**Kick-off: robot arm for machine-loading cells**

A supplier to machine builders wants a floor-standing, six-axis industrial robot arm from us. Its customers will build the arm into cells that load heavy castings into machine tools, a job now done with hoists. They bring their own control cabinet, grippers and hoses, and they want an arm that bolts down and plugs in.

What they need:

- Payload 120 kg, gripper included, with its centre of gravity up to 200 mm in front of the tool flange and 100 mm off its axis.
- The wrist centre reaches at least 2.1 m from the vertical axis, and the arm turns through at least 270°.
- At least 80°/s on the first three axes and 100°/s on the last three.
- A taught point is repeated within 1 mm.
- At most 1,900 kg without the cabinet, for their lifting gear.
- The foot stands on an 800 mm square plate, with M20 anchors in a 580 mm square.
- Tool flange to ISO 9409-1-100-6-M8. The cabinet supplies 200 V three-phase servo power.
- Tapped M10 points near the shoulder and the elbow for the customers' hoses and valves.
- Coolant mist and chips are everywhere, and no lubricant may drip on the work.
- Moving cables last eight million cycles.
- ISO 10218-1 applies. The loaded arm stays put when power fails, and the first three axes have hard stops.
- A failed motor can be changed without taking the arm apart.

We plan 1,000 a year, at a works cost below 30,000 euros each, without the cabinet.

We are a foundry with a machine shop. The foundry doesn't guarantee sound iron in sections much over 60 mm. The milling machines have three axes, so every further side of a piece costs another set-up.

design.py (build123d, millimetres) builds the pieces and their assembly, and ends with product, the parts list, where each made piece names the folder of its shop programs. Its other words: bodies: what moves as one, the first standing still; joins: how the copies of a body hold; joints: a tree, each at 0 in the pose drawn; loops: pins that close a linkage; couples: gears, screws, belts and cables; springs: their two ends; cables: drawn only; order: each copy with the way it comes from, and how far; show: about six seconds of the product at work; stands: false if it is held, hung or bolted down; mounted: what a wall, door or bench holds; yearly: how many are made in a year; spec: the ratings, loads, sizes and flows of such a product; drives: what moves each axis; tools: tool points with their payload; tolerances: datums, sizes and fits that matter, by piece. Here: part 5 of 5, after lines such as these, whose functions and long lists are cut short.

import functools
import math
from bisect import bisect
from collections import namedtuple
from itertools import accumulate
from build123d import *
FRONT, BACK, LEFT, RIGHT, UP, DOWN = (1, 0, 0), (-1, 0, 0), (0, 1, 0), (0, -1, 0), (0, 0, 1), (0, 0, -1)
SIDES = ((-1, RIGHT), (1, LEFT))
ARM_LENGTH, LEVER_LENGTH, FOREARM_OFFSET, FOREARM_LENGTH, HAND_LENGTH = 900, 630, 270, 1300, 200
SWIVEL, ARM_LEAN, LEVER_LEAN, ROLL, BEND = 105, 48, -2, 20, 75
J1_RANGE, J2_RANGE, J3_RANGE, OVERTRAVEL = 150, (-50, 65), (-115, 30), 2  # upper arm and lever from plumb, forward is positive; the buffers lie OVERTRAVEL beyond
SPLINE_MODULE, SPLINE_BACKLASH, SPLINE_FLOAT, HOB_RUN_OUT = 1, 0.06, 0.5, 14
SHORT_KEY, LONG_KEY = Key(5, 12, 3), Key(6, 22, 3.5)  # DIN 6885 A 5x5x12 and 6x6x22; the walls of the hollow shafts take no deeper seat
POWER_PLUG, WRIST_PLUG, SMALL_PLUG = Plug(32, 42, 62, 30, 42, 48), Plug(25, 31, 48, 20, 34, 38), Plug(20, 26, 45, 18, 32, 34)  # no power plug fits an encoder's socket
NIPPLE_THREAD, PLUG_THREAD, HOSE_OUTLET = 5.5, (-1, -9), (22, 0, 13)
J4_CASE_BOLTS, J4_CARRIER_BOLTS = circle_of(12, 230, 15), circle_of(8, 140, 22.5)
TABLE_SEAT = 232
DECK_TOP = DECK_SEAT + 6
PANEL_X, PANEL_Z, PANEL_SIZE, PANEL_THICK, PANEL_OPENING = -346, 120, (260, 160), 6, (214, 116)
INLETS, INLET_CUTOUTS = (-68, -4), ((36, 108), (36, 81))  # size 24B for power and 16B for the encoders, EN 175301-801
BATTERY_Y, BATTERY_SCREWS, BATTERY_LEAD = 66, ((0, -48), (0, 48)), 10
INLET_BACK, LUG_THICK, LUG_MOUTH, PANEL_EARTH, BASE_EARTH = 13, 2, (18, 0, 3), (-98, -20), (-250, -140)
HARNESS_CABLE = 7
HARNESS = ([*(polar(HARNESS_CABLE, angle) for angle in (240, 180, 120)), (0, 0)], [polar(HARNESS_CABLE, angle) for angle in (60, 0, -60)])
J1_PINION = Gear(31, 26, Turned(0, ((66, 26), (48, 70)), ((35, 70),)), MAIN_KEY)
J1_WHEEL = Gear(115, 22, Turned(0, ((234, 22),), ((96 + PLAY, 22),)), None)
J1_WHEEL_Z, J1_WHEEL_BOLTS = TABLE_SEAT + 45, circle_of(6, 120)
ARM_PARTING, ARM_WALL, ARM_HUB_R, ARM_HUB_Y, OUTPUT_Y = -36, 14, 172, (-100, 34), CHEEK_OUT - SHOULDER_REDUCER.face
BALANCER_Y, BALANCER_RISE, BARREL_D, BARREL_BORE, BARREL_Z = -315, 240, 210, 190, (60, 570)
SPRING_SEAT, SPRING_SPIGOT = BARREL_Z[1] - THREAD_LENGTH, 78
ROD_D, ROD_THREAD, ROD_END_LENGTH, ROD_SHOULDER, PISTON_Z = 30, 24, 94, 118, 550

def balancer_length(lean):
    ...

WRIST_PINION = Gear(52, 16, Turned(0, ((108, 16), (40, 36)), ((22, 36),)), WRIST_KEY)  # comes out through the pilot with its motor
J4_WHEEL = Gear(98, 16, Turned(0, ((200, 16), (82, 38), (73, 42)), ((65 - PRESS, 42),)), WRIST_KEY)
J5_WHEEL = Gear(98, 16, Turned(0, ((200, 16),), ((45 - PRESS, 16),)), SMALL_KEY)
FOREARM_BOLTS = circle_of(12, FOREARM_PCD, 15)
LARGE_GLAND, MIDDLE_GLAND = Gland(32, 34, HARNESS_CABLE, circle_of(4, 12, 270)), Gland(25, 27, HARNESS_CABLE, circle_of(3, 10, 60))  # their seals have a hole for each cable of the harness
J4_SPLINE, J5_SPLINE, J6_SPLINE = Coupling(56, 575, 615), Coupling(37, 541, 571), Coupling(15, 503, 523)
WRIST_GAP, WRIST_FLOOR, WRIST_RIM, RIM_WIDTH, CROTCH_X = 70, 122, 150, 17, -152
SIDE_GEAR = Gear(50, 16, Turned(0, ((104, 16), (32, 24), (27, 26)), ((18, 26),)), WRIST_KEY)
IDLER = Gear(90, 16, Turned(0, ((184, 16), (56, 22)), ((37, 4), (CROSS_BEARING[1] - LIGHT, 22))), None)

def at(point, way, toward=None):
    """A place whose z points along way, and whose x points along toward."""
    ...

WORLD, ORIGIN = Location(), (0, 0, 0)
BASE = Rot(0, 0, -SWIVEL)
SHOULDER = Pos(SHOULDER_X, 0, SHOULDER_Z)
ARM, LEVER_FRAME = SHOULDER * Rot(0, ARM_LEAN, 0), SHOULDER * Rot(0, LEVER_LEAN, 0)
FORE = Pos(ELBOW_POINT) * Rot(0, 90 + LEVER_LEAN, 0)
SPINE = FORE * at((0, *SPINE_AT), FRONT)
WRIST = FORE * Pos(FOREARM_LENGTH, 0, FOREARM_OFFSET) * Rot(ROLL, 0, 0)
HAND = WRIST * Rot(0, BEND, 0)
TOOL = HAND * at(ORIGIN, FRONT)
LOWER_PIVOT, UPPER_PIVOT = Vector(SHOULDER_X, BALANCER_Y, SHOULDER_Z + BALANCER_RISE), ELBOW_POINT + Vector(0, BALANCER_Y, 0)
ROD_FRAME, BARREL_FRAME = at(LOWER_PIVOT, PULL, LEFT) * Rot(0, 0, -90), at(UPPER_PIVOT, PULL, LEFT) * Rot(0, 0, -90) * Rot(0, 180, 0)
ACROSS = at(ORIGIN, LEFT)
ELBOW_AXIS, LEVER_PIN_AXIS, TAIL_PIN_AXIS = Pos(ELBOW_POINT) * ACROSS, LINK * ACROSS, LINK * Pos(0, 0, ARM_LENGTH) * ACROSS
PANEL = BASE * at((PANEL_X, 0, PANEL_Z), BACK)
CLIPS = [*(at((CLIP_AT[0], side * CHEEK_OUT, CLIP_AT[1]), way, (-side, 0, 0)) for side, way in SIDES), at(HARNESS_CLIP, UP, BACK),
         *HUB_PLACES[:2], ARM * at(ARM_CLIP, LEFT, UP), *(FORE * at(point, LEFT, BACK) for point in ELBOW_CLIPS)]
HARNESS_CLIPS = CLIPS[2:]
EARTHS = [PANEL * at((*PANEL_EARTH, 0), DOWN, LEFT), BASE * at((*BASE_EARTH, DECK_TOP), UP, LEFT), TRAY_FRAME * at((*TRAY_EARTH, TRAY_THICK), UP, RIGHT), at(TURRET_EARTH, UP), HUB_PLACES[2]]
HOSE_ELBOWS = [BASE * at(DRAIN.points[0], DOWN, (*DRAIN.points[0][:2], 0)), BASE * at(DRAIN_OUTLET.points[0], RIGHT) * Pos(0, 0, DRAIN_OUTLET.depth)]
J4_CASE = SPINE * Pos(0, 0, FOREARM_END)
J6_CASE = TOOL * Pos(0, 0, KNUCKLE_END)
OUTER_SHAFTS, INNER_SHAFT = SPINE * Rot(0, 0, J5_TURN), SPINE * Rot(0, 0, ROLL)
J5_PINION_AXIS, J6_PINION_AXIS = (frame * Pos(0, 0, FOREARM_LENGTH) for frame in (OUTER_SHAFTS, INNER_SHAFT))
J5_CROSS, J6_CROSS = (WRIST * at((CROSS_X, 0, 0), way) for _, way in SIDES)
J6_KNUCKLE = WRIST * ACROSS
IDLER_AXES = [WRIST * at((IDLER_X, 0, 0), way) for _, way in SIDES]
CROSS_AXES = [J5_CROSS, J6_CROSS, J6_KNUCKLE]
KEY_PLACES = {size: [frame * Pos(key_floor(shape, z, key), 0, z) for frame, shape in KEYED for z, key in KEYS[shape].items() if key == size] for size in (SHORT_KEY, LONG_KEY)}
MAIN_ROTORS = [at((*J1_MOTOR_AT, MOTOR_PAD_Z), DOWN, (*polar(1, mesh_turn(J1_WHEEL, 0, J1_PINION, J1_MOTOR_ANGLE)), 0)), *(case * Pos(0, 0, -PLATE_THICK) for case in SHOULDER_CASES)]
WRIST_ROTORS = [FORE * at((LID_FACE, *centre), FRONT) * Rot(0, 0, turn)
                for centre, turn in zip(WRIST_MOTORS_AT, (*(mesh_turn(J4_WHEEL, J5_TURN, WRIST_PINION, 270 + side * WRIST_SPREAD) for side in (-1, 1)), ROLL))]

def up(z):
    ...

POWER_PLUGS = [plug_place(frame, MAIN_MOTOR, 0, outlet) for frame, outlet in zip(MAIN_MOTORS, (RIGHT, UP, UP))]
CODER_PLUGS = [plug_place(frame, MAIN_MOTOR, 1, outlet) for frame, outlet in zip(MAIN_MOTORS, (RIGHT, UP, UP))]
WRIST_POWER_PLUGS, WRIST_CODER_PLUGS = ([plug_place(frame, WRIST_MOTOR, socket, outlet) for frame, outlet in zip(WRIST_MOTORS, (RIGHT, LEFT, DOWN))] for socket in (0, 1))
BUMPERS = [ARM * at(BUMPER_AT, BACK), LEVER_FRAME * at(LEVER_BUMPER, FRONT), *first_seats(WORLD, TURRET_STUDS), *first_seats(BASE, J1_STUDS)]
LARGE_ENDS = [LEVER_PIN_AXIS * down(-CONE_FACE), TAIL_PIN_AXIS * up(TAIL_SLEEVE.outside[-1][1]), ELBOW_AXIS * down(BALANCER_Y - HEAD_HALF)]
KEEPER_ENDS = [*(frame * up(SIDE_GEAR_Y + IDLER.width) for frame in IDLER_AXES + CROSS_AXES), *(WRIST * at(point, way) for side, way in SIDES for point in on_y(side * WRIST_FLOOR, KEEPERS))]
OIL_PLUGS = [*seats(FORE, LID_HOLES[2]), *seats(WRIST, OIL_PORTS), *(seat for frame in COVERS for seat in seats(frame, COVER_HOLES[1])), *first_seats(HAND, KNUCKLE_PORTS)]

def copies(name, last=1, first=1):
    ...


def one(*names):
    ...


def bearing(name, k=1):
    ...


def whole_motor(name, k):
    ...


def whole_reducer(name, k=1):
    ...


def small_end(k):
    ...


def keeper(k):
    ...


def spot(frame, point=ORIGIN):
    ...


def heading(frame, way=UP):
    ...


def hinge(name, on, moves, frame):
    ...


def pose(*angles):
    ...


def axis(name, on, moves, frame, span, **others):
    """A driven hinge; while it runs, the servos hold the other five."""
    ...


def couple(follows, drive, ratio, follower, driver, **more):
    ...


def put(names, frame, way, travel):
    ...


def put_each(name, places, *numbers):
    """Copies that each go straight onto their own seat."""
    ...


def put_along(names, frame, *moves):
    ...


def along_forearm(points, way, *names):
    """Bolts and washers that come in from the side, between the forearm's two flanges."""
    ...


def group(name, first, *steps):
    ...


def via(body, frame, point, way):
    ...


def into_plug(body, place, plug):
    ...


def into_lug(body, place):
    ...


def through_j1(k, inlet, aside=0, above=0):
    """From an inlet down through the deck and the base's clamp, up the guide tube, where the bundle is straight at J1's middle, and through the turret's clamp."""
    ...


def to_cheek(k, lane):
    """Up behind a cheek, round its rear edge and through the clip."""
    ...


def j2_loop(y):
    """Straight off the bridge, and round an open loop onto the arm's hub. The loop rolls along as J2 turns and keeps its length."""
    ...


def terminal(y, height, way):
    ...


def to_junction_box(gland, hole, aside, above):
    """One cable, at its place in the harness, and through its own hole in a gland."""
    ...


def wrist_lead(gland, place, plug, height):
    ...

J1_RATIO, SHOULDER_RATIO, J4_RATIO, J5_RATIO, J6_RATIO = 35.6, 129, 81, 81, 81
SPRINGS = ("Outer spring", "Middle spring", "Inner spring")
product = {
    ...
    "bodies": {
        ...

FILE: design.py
        "J5 pinion shaft": [*one("J5 pinion shaft", "J5 driving miter", "Pinion bearing inner", "Core seal"), *copies("Core bearing outer", 2), "Long key-2"],
        "J5 shaft": one("J5 drive shaft", "J5 wheel", "J5 shaft bearing inner", "J5 guide bush", "Key"),
        "J5 rotor": ["Wrist motor rotor-2", "Wrist pinion-2", *small_end(2)],
        "J6 input": ["J6 reducer input-1", "J6 miter-4", "J6 input bearing inner-1"],
        "J6 knuckle shaft": ["J6 cross shaft-2", "J6 miter-3", *copies("Cross bearing inner", 6, 5), "Key-4", "Long key-6", *keeper(5)],
        "J6 knuckle gear": ["Side gear-3"],
        "J6 idler": ["Idler gear-2", "Idler circlip-2", "Cross bearing outer-8"],
        "J6 cross shaft": ["J6 cross shaft-1", "J6 miter-2", "Side gear-2", *copies("Cross bearing inner", 4, 3), "Key-3", "Long key-5", *keeper(4)],
        "J6 shaft": [*one("J6 drive shaft", "J6 pinion shaft", "J6 miter", "J6 guide bush", "J6 set screw", "Core spacer"), "Wrist motor rotor-3", *copies("Core bearing inner", 2), "Key-2"],
    },
    # Every screw is tightened to torque with thread-locker, and the faces of the reducers' carriers and of the trunnion carry flange sealant; neither is listed
    "joins": [
        ["Guard band-1", "Guard side-1", "weld"],  # stitch fillet weld
        *([clip, gear, "snap"] for clip, gear in zip(copies("Idler circlip", 2), copies("Idler gear", 2))),
        # Slip fits bonded with anaerobic retaining compound; the gears take their torque by keys.
        *([piece, seat, "glue"] for piece, seat in (
            ("Guide tube-1", "Base-1"), ("J5 driving miter-1", "J5 pinion shaft-1"), ("J5 driven miter-1", "J5 cross shaft-1"), *((ring, "Trunnion-1") for ring in copies("Cross bearing outer", 6, 5)),
            ("Side gear-1", "J5 cross shaft-1"), ("Side gear-2", "J6 cross shaft-1"), ("Side gear-4", "J5 reducer input-1"),
            *zip(copies("J6 miter", 4), ("J6 pinion shaft-1", *copies("J6 cross shaft", 2), "J6 reducer input-1")))),
        # Each ball bearing is pressed by one ring only, and the other slides. The dowels are m6 in H7 holes and are drawn at their nominal size
        *([piece, seat, "press"] for seat, pieces in {
            "J1 reducer carrier-1": one("Large dowel"), "Guide tube-1": copies("Tube bush", 2), "Table-1": ["Tube seal-1", "Large dowel-2"], "Turret-1": copies("Large dowel", 4, 3), "J1 reducer input-1": one("Centre bearing inner"),
            "Upper arm-1": one("Elbow shaft", "Elbow cap"), "J3 lever-1": [*one("Steady bearing inner", "Lever pin"), *copies("Counterweight dowel", 2)], "Link-1": copies("Link bearing outer", 4),
            "Balancer bracket-1": one("Balancer pin"), "Balancer cap-1": one("Rod bush", "Rod wiper"), "Balancer head-1": copies("Pivot bearing outer", 2),
            "Elbow shaft-1": one("Elbow bearing inner"), "Elbow cap-1": ["Elbow bearing inner-2"],
            "Elbow housing-1": [*copies("Elbow bearing outer", 2), *copies("Lid dowel", 2), *one("Tail pin", "Forearm dowel", "J4 shaft seal")], "Gearbox lid-1": one("Lid seal"),
            "J4 drive shaft-1": [*one("J4 wheel", "J5 shaft seal"), *copies("J4 shaft bearing inner", 2)], "J5 drive shaft-1": one("J5 wheel", "J5 shaft bearing inner", "J5 guide bush"), "J6 drive shaft-1": one("J6 guide bush"),
            "J4 reducer carrier-1": one("Pinion seal"), "J5 pinion shaft-1": [*one("Pinion bearing inner", "Core seal"), *copies("Core bearing outer", 2)],
            "Wrist housing-1": ["Trunnion seal-1", *copies("Idler pin", 2), *copies("Small dowel", 4)],
            "J5 cross shaft-1": copies("Cross bearing inner", 2), "J6 cross shaft-1": copies("Cross bearing inner", 4, 3), "J6 cross shaft-2": copies("Cross bearing inner", 6, 5),
            "Idler gear-1": ["Cross bearing outer-7"], "Idler gear-2": ["Cross bearing outer-8"], "J5 reducer input-1": copies("J5 input bearing inner", 2), "Trunnion-1": one("Trunnion bearing inner"),
            "J6 reducer input-1": one("J6 input bearing inner"), "J6 reducer carrier-1": ["Small dowel-5"]}.items() for piece in pieces),
    ],
    "joints": [
        axis("J1", "base", "turret", up(TABLE_SEAT), [-J1_RANGE - SWIVEL, J1_RANGE - SWIVEL]),
        axis("J2", "turret", "upper arm", SHOULDER * ACROSS, [end - ARM_LEAN for end in J2_RANGE], J3=-80),
        axis("J3", "turret", "lever", SHOULDER * ACROSS, [end - LEVER_LEAN for end in J3_RANGE]),
        hinge("elbow", "upper arm", "forearm", ELBOW_AXIS),
        hinge("link pin", "lever", "link", LEVER_PIN_AXIS),
        hinge("balancer pivot", "upper arm", "balancer", ELBOW_AXIS * up(BALANCER_Y)),
        {"name": "balancer stroke", "type": "slide", "range": [whole(balancer_length(lean) - balancer_length(ARM_LEAN)) for whole, lean in ((math.floor, 0), (math.ceil, J2_RANGE[1]))],
         "on": "balancer", "moves": "balancer rod", "at": spot(BARREL_FRAME, (0, 0, SPRING_SEAT)), "axis": heading(BARREL_FRAME)},
        axis("J4", "forearm", "wrist", J4_CASE, [-240 - ROLL, 240 - ROLL]),
        axis("J5", "wrist", "hand", J6_KNUCKLE, [-120 - BEND, 120 - BEND]),
        axis("J6", "hand", "flange", J6_CASE, [-360, 360]),
        *(hinge(name, on, name, frame) for name, on, frame in (
            ("J1 centre gear", "turret", up(J1_WHEEL_Z)), ("J1 rotor", "turret", MAIN_ROTORS[0]), ("J2 rotor", "turret", MAIN_ROTORS[1]), ("J3 rotor", "turret", MAIN_ROTORS[2]),
            ("J4 shaft", "forearm", SPINE), ("J4 rotor", "forearm", WRIST_ROTORS[0]),
            ("J5 input", "wrist", WRIST * at((0, -WRIST_FLOOR, 0), RIGHT)), ("J5 idler", "wrist", IDLER_AXES[0]), ("J5 cross shaft", "wrist", J5_CROSS), ("J5 pinion shaft", "wrist", J5_PINION_AXIS),
            ("J5 shaft", "forearm", SPINE), ("J5 rotor", "forearm", WRIST_ROTORS[1]),
            ("J6 input", "hand", J6_CASE), ("J6 knuckle shaft", "hand", J6_KNUCKLE), ("J6 knuckle gear", "wrist", J6_KNUCKLE), ("J6 idler", "wrist", IDLER_AXES[1]), ("J6 cross shaft", "wrist", J6_CROSS),
            ("J6 shaft", "wrist", J6_PINION_AXIS))),
    ],
    "loops": [{"between": ["link", "forearm"], "at": spot(TAIL_PIN_AXIS), "axis": LEFT}, {"between": ["balancer rod", "turret"], "type": "ball", "at": list(LOWER_PIVOT), "axis": LEFT},
              *({"between": pair, "at": spot(frame, point), "axis": heading(frame)} for pair, frame, point in (
                  (["J5 pinion shaft", "J5 shaft"], OUTER_SHAFTS, (SPLINE_MODULE * J5_SPLINE.teeth / 2, 0, (J5_SPLINE.start + J5_SPLINE.end) / 2)),
                  (["J6 knuckle shaft", "J6 knuckle gear"], KEY_PLACES[LONG_KEY][-1], (LONG_KEY.sink, 0, 0))))],
    "couples": [
        couple("J1 centre gear", "J1", -J1_RATIO, "J1 reducer input-1", "J1 reducer carrier-1", unit=True),
        couple("J1 rotor", "J1 centre gear", J1_WHEEL.teeth / J1_PINION.teeth, "J1 pinion-1", "J1 wheel-1"),
        couple("J2 rotor", "J2", SHOULDER_RATIO, "Shoulder reducer input-1", "Shoulder reducer carrier-1", unit=True),
        couple("J3 rotor", "J3", -SHOULDER_RATIO, "Shoulder reducer input-2", "Shoulder reducer carrier-2", unit=True),
        couple("J4 shaft", "J4", J4_RATIO, "J4 reducer input-1", "J4 reducer carrier-1", unit=True),
        couple("J4 rotor", "J4 shaft", -J4_WHEEL.teeth / WRIST_PINION.teeth, "Wrist pinion-1", "J4 wheel-1"),
        couple("J5 input", "J5", -J5_RATIO, "J5 reducer input-1", "J5 reducer carrier-1", unit=True),
        couple("J5 idler", "J5 input", -SIDE_GEAR.teeth / IDLER.teeth, "Idler gear-1", "Side gear-4"),
        couple("J5 cross shaft", "J5 idler", -IDLER.teeth / SIDE_GEAR.teeth, "Side gear-1", "Idler gear-1"),
        couple("J5 pinion shaft", "J5 cross shaft", 1, "J5 driving miter-1", "J5 driven miter-1"),
        couple("J5 rotor", "J5 shaft", -J5_WHEEL.teeth / WRIST_PINION.teeth, "Wrist pinion-2", "J5 wheel-1"),
        couple("J6 input", "J6", J6_RATIO, "J6 reducer input-1", "J6 reducer carrier-1", unit=True),
        couple("J6 knuckle shaft", "J6 input", -1, "J6 miter-3", "J6 miter-4"),
        couple("J6 idler", "J6 knuckle gear", -SIDE_GEAR.teeth / IDLER.teeth, "Idler gear-2", "Side gear-3"),
        couple("J6 cross shaft", "J6 idler", -IDLER.teeth / SIDE_GEAR.teeth, "Side gear-2", "Idler gear-2"),
        couple("J6 shaft", "J6 cross shaft", 1, "J6 miter-1", "J6 miter-2"),
    ],
    "springs": [{"copy": copy, "from": ["balancer", spot(BARREL_FRAME, (0, 0, SPRING_SEAT))], "to": ["balancer rod", spot(ROD_FRAME, (0, 0, PISTON_Z))]} for copy in one(*SPRINGS)],
    # The springs pull with 2.7 to 15.4 kN. With them and the counterweights, weight and payload leave at most 1430 N m on each of J2 and J3.
    "drives": [
        {"joint": "J1", "by": ["Main motor stator-1", "Main motor rotor-1"], "rated": 3130, "peak": 7800, "speed": 90, "brake": True},
        {"joint": "J2", "by": ["Main motor stator-2", "Main motor rotor-2"], "rated": 3090, "peak": 7700, "speed": 90, "brake": True},
        {"joint": "J3", "by": ["Main motor stator-3", "Main motor rotor-3"], "rated": 3090, "peak": 7700, "speed": 90, "brake": True},
        {"joint": "J4", "by": ["Wrist motor stator-1", "Wrist motor rotor-1"], "rated": 600, "peak": 1500, "speed": 120, "brake": True},
        {"joint": "J5", "by": ["Wrist motor stator-2", "Wrist motor rotor-2"], "rated": 600, "peak": 1500, "speed": 120, "brake": True, "with": "J4"},
        {"joint": "J6", "by": ["Wrist motor stator-3", "Wrist motor rotor-3"], "rated": 245, "peak": 610, "speed": 180, "brake": True, "with": "J4"},  # it turns with J5 too
    ],
    "tolerances": {"Idler gear": {"features": [{"at": [0, 0, IDLER.width / 2], "size": "JS6"}]}},  # the load turns round this ring, so its seat is held close
    "tools": [{"on": "Tool flange-1", "at": spot(TOOL, (0, 0, HAND_LENGTH)), "payload_kg": 120}],

    # The cabinet is left out; it holds the six servo amplifiers, the brake relays and the two-channel stop chain, which drops the amplifiers' contactors and all brakes.
    # Rails: 200 V three-phase from the amplifiers (J1 to J3 21 A, 53 A peak; J4 to J6 6 A, 18 A peak) and 90 V DC from the brake supply (0.4 A a brake), with earth, at Inlet connector-1;
    # 5 V 0.3 A an encoder from the axis board, with its serial pairs, at Signal inlet-1; 6 V from the battery box keeps the encoders' counts.
    # Cables 1 to 6: power with brake (4 x 6 + 2 x 0.5 mm2 for 90 deg C, 26 A in the bundle), then encoder, of J1, J2 and J3.
    # Cables 7 to 13, the wrist harness, as far as the terminal block: power of J4, J5 and J6 (4 x 1 mm2 each), their three brakes (6 x 0.5 mm2), and their encoders (four screened pairs each).
    # These seven, and the earth wire beside them at J2, are continuous-flex robot cables with a PUR sheath, for ten million bends at a radius of 7.5 diameters; in the loops at J2 and the elbow they lie loose, without ties.
    # Cables 1 to 13 are all torsion cables for 360 degrees a metre; J1 twists them by 230.
    # Cables 14 to 19: from the terminal block, power with brake (4 x 1 + 2 x 0.5 mm2), then encoder, of J4, J5 and J6. Cable 20: both poles of the battery box.
    # Cables 21 to 24: earth wires from Inlet connector-1 to the panel and the base, from the terminal block to the junction tray, and from the turret to the upper arm;
    # each motor is earthed by its power cable. The last is J1's drain hose.
    "cables": [{"d": d, "finish": "black rubber", "through": way} for d, way in (
        (16, [*through_j1(0, 0), via("turret", WORLD, (-10, -160, 612), (0, -1, 0.3)), into_plug("turret", POWER_PLUGS[0], POWER_PLUG)]),
        (8, [*through_j1(1, 1), via("turret", WORLD, (-22, -150, 642), (-0.2, -1, 0.4)), into_plug("turret", CODER_PLUGS[0], SMALL_PLUG)]),
        *(cable for k, (power, coder) in enumerate(((2, 3), (6, 5))) for cable in (
            (16, [*through_j1(power, 0), *to_cheek(k, -4), into_plug("turret", POWER_PLUGS[k + 1], POWER_PLUG)]),
            (8, [*through_j1(coder, 1), *to_cheek(k, 8), into_plug("turret", CODER_PLUGS[k + 1], SMALL_PLUG)]))),
        *((HARNESS_CABLE, [*through_j1(4, k, *place), *to_junction_box(k, hole, *place)]) for k, gland in enumerate((LARGE_GLAND, MIDDLE_GLAND)) for place, hole in zip(HARNESS[k], gland.holes)),
        *(cable for k, (gland, height) in enumerate(((6, 34), (2, 34), (4, 58))) for cable in (
            (9, wrist_lead(gland, WRIST_POWER_PLUGS[k], WRIST_PLUG, height)), (7, wrist_lead(gland + 1, WRIST_CODER_PLUGS[k], SMALL_PLUG, height)))),
        (4, [via("base", PANEL, (BATTERY_Y, 0, PANEL_THICK), DOWN), via("base", PANEL, (34, 0, -44), BACK), via("base", PANEL, (INLETS[1] + 10, 0, -INLET_BACK), UP)]),
        (4, [via("base", PANEL, (INLETS[0] - 13, 46, -INLET_BACK), DOWN), via("base", PANEL, (-94, 28, -26), RIGHT), into_lug("base", EARTHS[0])]),
        (4, [via("base", PANEL, (INLETS[0] - 13, -46, -INLET_BACK), DOWN), via("base", BASE, (-272, -90, DECK_TOP + 44), (1, -0.3, -1)), into_lug("base", EARTHS[1])]),
        (4, [terminal(0, 14, UP), into_lug("forearm", EARTHS[2])]),
        (4, [via("turret", EARTHS[3], LUG_MOUTH, FRONT), *j2_loop(ARM_PARTING - 6), into_lug("upper arm", EARTHS[4])]),
        (10, [via("base", HOSE_ELBOWS[0], HOSE_OUTLET, FRONT), via("base", BASE, (104, 220, 56), LEFT), via("base", HOSE_ELBOWS[1], HOSE_OUTLET, BACK)]))],
    "order": [
        # Base and swivel are joined on a turn-over stand, open from below; the dowel lines up the carrier's bolt holes.
        {"put": ["Base-1"]},
        put("Guide tube-1", WORLD, UP, 200), put("Earth lug-2", WORLD, UP, 160), put("Earth screw-2", WORLD, UP, 170), *put_each("Bumper", BUMPERS, 6, 7),
        put(["Tube bush-2", "Cable clamp-1"], WORLD, DOWN, 110), put(copies("Clamp screw", 2), WORLD, DOWN, 80), *put_each("Hose elbow", HOSE_ELBOWS, 1, 2), put("Grease plug-4", BASE, LEFT, 30),
        group("swivel", whole_reducer("J1"), put("Large dowel-1", WORLD, DOWN, 30), put("J1 wheel-1", WORLD, UP, 70), put(copies("J1 wheel screw", 6), WORLD, UP, 80), put(bearing("Centre"), WORLD, UP, 30),
              put("Table-1", WORLD, UP, 120), put([*copies("J1 case bolt", 16), "Stop dog-1"], WORLD, DOWN, 170), put("Dog screw-1", WORLD, DOWN, 170)),
        put("@swivel", WORLD, UP, 300), put(copies("J1 carrier bolt", 12), WORLD, DOWN, 130), put(["Tube seal-1", "Large dowel-2"], WORLD, UP, 30), put("Tube bush-1", WORLD, UP, 40),
        put("Turret-1", WORLD, UP, 110), put(copies("Turret bolt", 12), WORLD, UP, 70), *put_each("Bumper", BUMPERS, 3, 4, 5),
        put(["Cable clamp-2", "Grease nipple-3"], WORLD, BACK, 30), put(copies("Clamp screw", 4, 3), WORLD, BACK, 60),
        put(["Motor O-ring-1", "Grease plug-3", "Harness clip-1", "Earth lug-4"], WORLD, UP, 30), put(["Clip screw-3", "Earth screw-4"], WORLD, UP, 40),
        group("J1 motor", whole_motor("Main", 1), put("J1 pinion-1", WORLD, DOWN, 90), put("Middle washer-1", WORLD, DOWN, 20), put("Middle end screw-1", WORLD, DOWN, 40)),
        put_along("@J1 motor", WORLD, (0, 0, 110), (-400, 0, 0)), put(copies("Main motor screw", 4), WORLD, UP, 420),
        put("Cable duct-1", WORLD, BACK, 200), put(copies("Duct screw", 2), WORLD, LEFT, 30),
        group("guard", "Guard side-1", put("Guard band-1", WORLD, LEFT, 20)),
        group("shoulder", "Upper arm-1", *put_each("Harness clip", HARNESS_CLIPS, 2, 3), *put_each("Clip screw", CLIPS, 4, 5), *put_each("Earth lug", EARTHS, 5), *put_each("Earth screw", EARTHS, 5),
              put("@guard", WORLD, RIGHT, 160), put(copies("Guard screw", 3), WORLD, RIGHT, 120), put("Bumper-1", ARM, BACK, 40),
              group("lever", "J3 lever-1", put(bearing("Steady"), WORLD, RIGHT, 40), put("Bumper-2", LEVER_FRAME, FRONT, 40)),
              put("@lever", WORLD, LEFT, 220)),
        put("@shoulder", ARM, UP, 600),
        *(step for (_, way), k in zip(SIDES, (1, 2)) for step in (
            put(whole_reducer("Shoulder", k), WORLD, way, 140), put(copies("Hub bolt", 9 * k, 9 * k - 8), WORLD, way, 170), put(f"Motor plate-{k}", WORLD, way, 40),
            put(copies("Plate bolt", 16 * k, 16 * k - 15), WORLD, way, 100), put([f"Grease nipple-{k}", f"Grease plug-{k}", f"Motor O-ring-{k + 1}"], WORLD, way, 30),
            put(whole_motor("Main", k + 1), WORLD, way, 100), put(copies("Main motor screw", 4 * k + 4, 4 * k + 1), WORLD, way, 420))),
        group("J4 drive", "J4 drive shaft-1", put(bearing("J4 shaft"), FORE, BACK, 80), put("Long key-1", OUTER_SHAFTS, FRONT, 30), put("J5 shaft seal-1", FORE, BACK, 20)),
        group("J5 drive", "J5 drive shaft-1", put("Key-1", OUTER_SHAFTS, FRONT, 30), put("J5 wheel-1", FORE, BACK, 40), put(bearing("J5 shaft"), FORE, BACK, 20)),
        *(group(f"J{k + 3} motor", whole_motor("Wrist", k), *(put(f"{name}-{k}", FORE, FRONT, 50) for name in ("Wrist motor O-ring", "Wrist pinion", "Small washer", "Small end screw"))) for k in (1, 2)),
        group("J6 tube", "J6 drive shaft-1", put("J6 guide bush-1", FORE, FRONT, 30)),
        group("J6 motor", whole_motor("Wrist", 3), put("@J6 tube", FORE, FRONT, 50), put("J6 set screw-1", INNER_SHAFT, BACK, 20)),
        group("lid", "Gearbox lid-1", put("Lid O-ring-1", FORE, FRONT, 20), put(["Wrist motor O-ring-3", "Lid seal-1", *copies("Oil plug", 2)], FORE, BACK, 30)),
        group("elbow", "Elbow housing-1", put(bearing("Elbow"), FORE, RIGHT, 90), put(bearing("Elbow", 2), FORE, LEFT, 90), put("Forearm dowel-1", FORE, FRONT, 30), put("Forearm-1", FORE, FRONT, 30),
              *along_forearm(FOREARM_BOLTS, 1, "Forearm washer", "Forearm bolt"), put("J4 shaft seal-1", FORE, BACK, 100),
              put("@J4 drive", FORE, BACK, 1350), put(copies("Small washer", 6, 3), FORE, BACK, 80), put(copies("Small end screw", 6, 3), FORE, BACK, 90), put("J4 wheel-1", FORE, BACK, 80),
              put(bearing("J4 shaft", 2), FORE, FRONT, 170), put("@J5 drive", FORE, BACK, 1350), put("J5 guide bush-1", FORE, FRONT, 220), put(copies("Lid dowel", 2), FORE, BACK, 30),
              put_along("@lid", FORE, (-30, 0, 0), (0, 0, 400)), put(copies("Lid screw", 9), FORE, BACK, 330),
              put("@J4 motor", FORE, BACK, 360), put("@J5 motor", FORE, BACK, 360), put("@J6 motor", FORE, BACK, 1300), put(copies("Wrist motor screw", 12), FORE, BACK, 280)),
        put("@elbow", FORE, UP, 400), put("Elbow shaft-1", WORLD, RIGHT, 400), put("Elbow shim-1", WORLD, LEFT, 40), put("Elbow cap-1", WORLD, LEFT, 120), put("Elbow screw-1", WORLD, LEFT, 70),
        group("link", "Link-1", *(step for k in (1, 2) for step in (
            put(bearing("Link", 2 * k - 1), WORLD, RIGHT, 40), put(f"Link spacer-{k}", WORLD, LEFT, 40), put(bearing("Link", 2 * k), WORLD, LEFT, 40))), put("Lever spacer-1", WORLD, LEFT, 30)),
        put("@link", FORE, BACK, 300), put("Lever pin-1", WORLD, LEFT, 160), put("Tail pin-1", WORLD, RIGHT, 230), put("Tail sleeve-1", WORLD, LEFT, 110),
        *put_each("End plate", LARGE_ENDS, 1, 2), *put_each("Large end screw", LARGE_ENDS, 1, 2),
        put(copies("Counterweight dowel", 2), WORLD, LEFT, 110), put("Right counterweight-1", WORLD, RIGHT, 120), put("Left counterweight-1", WORLD, LEFT, 60), put(copies("Counterweight bolt", 3), WORLD, LEFT, 260),
        group("balancer", "Balancer cap-1", put("Rod wiper-1", ROD_FRAME, UP, 50), put("Rod bush-1", ROD_FRAME, UP, 50), put("Balancer rod-1", ROD_FRAME, UP, 250), put(one(*SPRINGS), ROD_FRAME, UP, 420), put("Spring plate-1", ROD_FRAME, UP, 70),
              put("Rod nut-1", ROD_FRAME, UP, 40), put("Jam nut-1", ROD_FRAME, DOWN, 60), put(one("Rod end", "Rod end ball"), ROD_FRAME, DOWN, 60),
              put("Balancer barrel-1", ROD_FRAME, UP, 450), put("Balancer head-1", ROD_FRAME, UP, 40),
              put(copies("Barrel lock screw", 2), BARREL_FRAME, FRONT, 20), put(copies("Barrel lock screw", 4, 3), BARREL_FRAME, BACK, 20),
              put(bearing("Pivot"), WORLD, LEFT, 40), put("Pivot spacer-1", WORLD, RIGHT, 200), put(bearing("Pivot", 2), WORLD, RIGHT, 40)),
        put(copies("Large dowel", 4, 3), WORLD, RIGHT, 30), put("Balancer bracket-1", WORLD, RIGHT, 50), put([*copies("Bracket bolt", 4), "Balancer pin-1"], WORLD, RIGHT, 110), put("@balancer", WORLD, RIGHT, 230),
        put(["End plate-3", "Middle washer-2"], WORLD, RIGHT, 20), put(["Large end screw-3", "Middle end screw-2"], WORLD, RIGHT, 50),
        group("J6 drive", whole_reducer("J6"), put(bearing("J6 input"), HAND, BACK, 110), put("J6 miter-4", HAND, BACK, 30), put("Small dowel-5", HAND, FRONT, 20)),
        group("hand", "Knuckle-1", *put_each("Oil plug", OIL_PLUGS, 9, 10),
              put("@J6 drive", HAND, FRONT, 120), put(copies("J6 case bolt", 12), HAND, FRONT, 90), put("Tool flange-1", HAND, FRONT, 20), put(copies("Flange screw", 6), HAND, FRONT, 50)),
        *(group(name, shaft, put(bearing("Cross", 2 * k + 1), CROSS_AXES[k], DOWN, 90), put(bearing("Cross", 2 * k + 2), CROSS_AXES[k], UP, 60), put([key, f"Long key-{k + 4}"], CROSS_AXES[k], FRONT, 30))
          for k, (name, shaft, key) in enumerate((("J5 cross", "J5 cross shaft-1", "Long key-3"), ("J6 cross", "J6 cross shaft-1", "Key-3"), ("J6 knuckle", "J6 cross shaft-2", "Key-4")))),
        group("trunnion", "Trunnion-1", put(bearing("Trunnion"), WRIST, RIGHT, 80), put("@J6 knuckle", WRIST, LEFT, 120), put("J6 miter-3", WRIST, RIGHT, 30)),
        group("pinion shafts", "J5 pinion shaft-1", put(bearing("Pinion"), WRIST, FRONT, 160), put("J6 pinion shaft-1", WRIST, FRONT, 500), put(bearing("Core"), WRIST, BACK, 60), put("Core seal-1", WRIST, BACK, 60),
              put(bearing("Core", 2), WRIST, FRONT, 40), put("Core spacer-1", WRIST, FRONT, 40),
              put("Long key-2", J5_PINION_AXIS, FRONT, 40), put("Key-2", J6_PINION_AXIS, FRONT, 50), put("J5 driving miter-1", WRIST, FRONT, 60), put("J6 miter-1", WRIST, FRONT, 30)),
        group("J5 reducer", whole_reducer("J5"), put(bearing("J5 input", 2), WRIST, LEFT, 20)),
        group("J4 reducer", whole_reducer("J4"), put("Pinion seal-1", WRIST, FRONT, 20)),
        group("wrist", "Wrist housing-1", put(["@J5 cross"], WRIST, RIGHT, 130), put_along("J5 driven miter-1", WRIST, (0, 42, 0), (-250, 0, 0)),
              put(["@J6 cross"], WRIST, LEFT, 150), put_along("J6 miter-2", WRIST, (0, -22, 0), (-230, 0, 0)), put("@pinion shafts", WRIST, BACK, 190),
              put(copies("Oil plug", 4, 3), WRIST, FRONT, 280), put("@hand", WRIST, FRONT, 260), put("@J5 reducer", WRIST, RIGHT, 110), put([*copies("J5 case bolt", 12), *copies("J5 carrier bolt", 9)], WRIST, RIGHT, 120),
              put("Trunnion seal-1", WRIST, LEFT, 80), put("@trunnion", WRIST, LEFT, 150), put(copies("Trunnion screw", 6), WRIST, LEFT, 110),
              *(step for (_, way), k in zip(SIDES, (1, 2)) for step in (
                  put([f"Idler pin-{k}", *copies("Small dowel", 2 * k, 2 * k - 1)], WRIST, way, 70), *(put(copies(name, 2 * k + 5, 2 * k + 4), WRIST, way, 50) for name in ("Keeper washer", "Keeper screw")),
                  put([f"Side gear-{k}", f"Side gear-{5 - k}"], WRIST, way, 40), put(f"Idler gear-{k}", WRIST, way, 30), put(bearing("Cross", k + 6), WRIST, way, 30), put(f"Idler circlip-{k}", WRIST, way, 30))),
              *put_each("Keeper washer", KEEPER_ENDS, 1, 2, 3, 4, 5), *put_each("Keeper screw", KEEPER_ENDS, 1, 2, 3, 4, 5), put("J5 input spacer-1", WRIST, RIGHT, 30), put(bearing("J5 input"), WRIST, RIGHT, 30),
              *(step for (_, way), k in zip(SIDES, (1, 2)) for step in (
                  put(f"Cover gasket-{k}", WRIST, way, 30), put(f"Wrist cover-{k}", WRIST, way, 30), put([*copies("Cover screw", 10 * k, 10 * k - 9), *copies("Oil plug", 2 * k + 4, 2 * k + 3)], WRIST, way, 40))),
              put("@J4 reducer", WRIST, BACK, 360), put(copies("J4 carrier bolt", 8), WRIST, BACK, 380)),
        # The wrist's bolts lie 12 or more outside the forearm's skin for 550 behind their heads, so a straight driver lines up with them.
        put("@wrist", FORE, FRONT, 270), *along_forearm(J4_CASE_BOLTS, -1, "J4 case washer", "J4 case bolt"),
        group("tray", "Junction tray-1", *(put(glands, FORE, FRONT, 20) for glands in ("Large gland-1", "Middle gland-1", copies("Small gland", 6)))),
        put("@tray", FORE, BACK, 40), put([*copies("Tray screw", 4), "Terminal block-1", "Earth lug-3"], FORE, BACK, 40), put([*copies("Terminal screw", 2), "Earth screw-3"], FORE, BACK, 100),
        *put_each("Power plug", POWER_PLUGS, 1, 2, 3), *put_each("Wrist power plug", WRIST_POWER_PLUGS, 1, 2, 3), *put_each("Small plug", CODER_PLUGS + WRIST_CODER_PLUGS, *range(1, 7)),
        put("Hood gasket-1", FORE, BACK, 90), put("Junction hood-1", FORE, BACK, 90), put(copies("Hood screw", 4), FORE, BACK, 130),
        *put_each("Cable clip", CLIPS, 1, 2), *put_each("Harness clip", HARNESS_CLIPS, 4, 5, 6), *put_each("Clip screw", CLIPS, 1, 2, 6, 7, 8),
        group("panel", "Connector panel-1", put("Earth lug-1", PANEL, DOWN, 20), put("Earth screw-1", PANEL, DOWN, 30)),
        put("@panel", PANEL, UP, 30), put(one("Inlet connector", "Signal inlet", "Battery box"), PANEL, UP, 40), put([*copies("Inlet screw", 10), *copies("Panel screw", 4)], PANEL, UP, 100),
    ],
    "show": [
        {"move": pose(-60, -40, -75, -20, 0, 0), "seconds": 1.4},
        {"move": pose(-105, -5, -45, -20, -28, 90), "seconds": 1.2},
        {"move": pose(-165, -55, -95, -20, 22, 0), "seconds": 1.3},
        {"move": pose(-70, 17, -82, 160, -135, -270), "seconds": 2},
        {"move": pose(0, 0, 0, 0, 0, 0), "seconds": 2},
    ],
    "spec": {"grams": 1600000, "volts": 200, "mates": [["Tool flange-1", "PCD 100"]], "loads": [{"on": "Tool flange-1", "newtons": 1180, "way": DOWN}]},  # the mass is an estimate
}
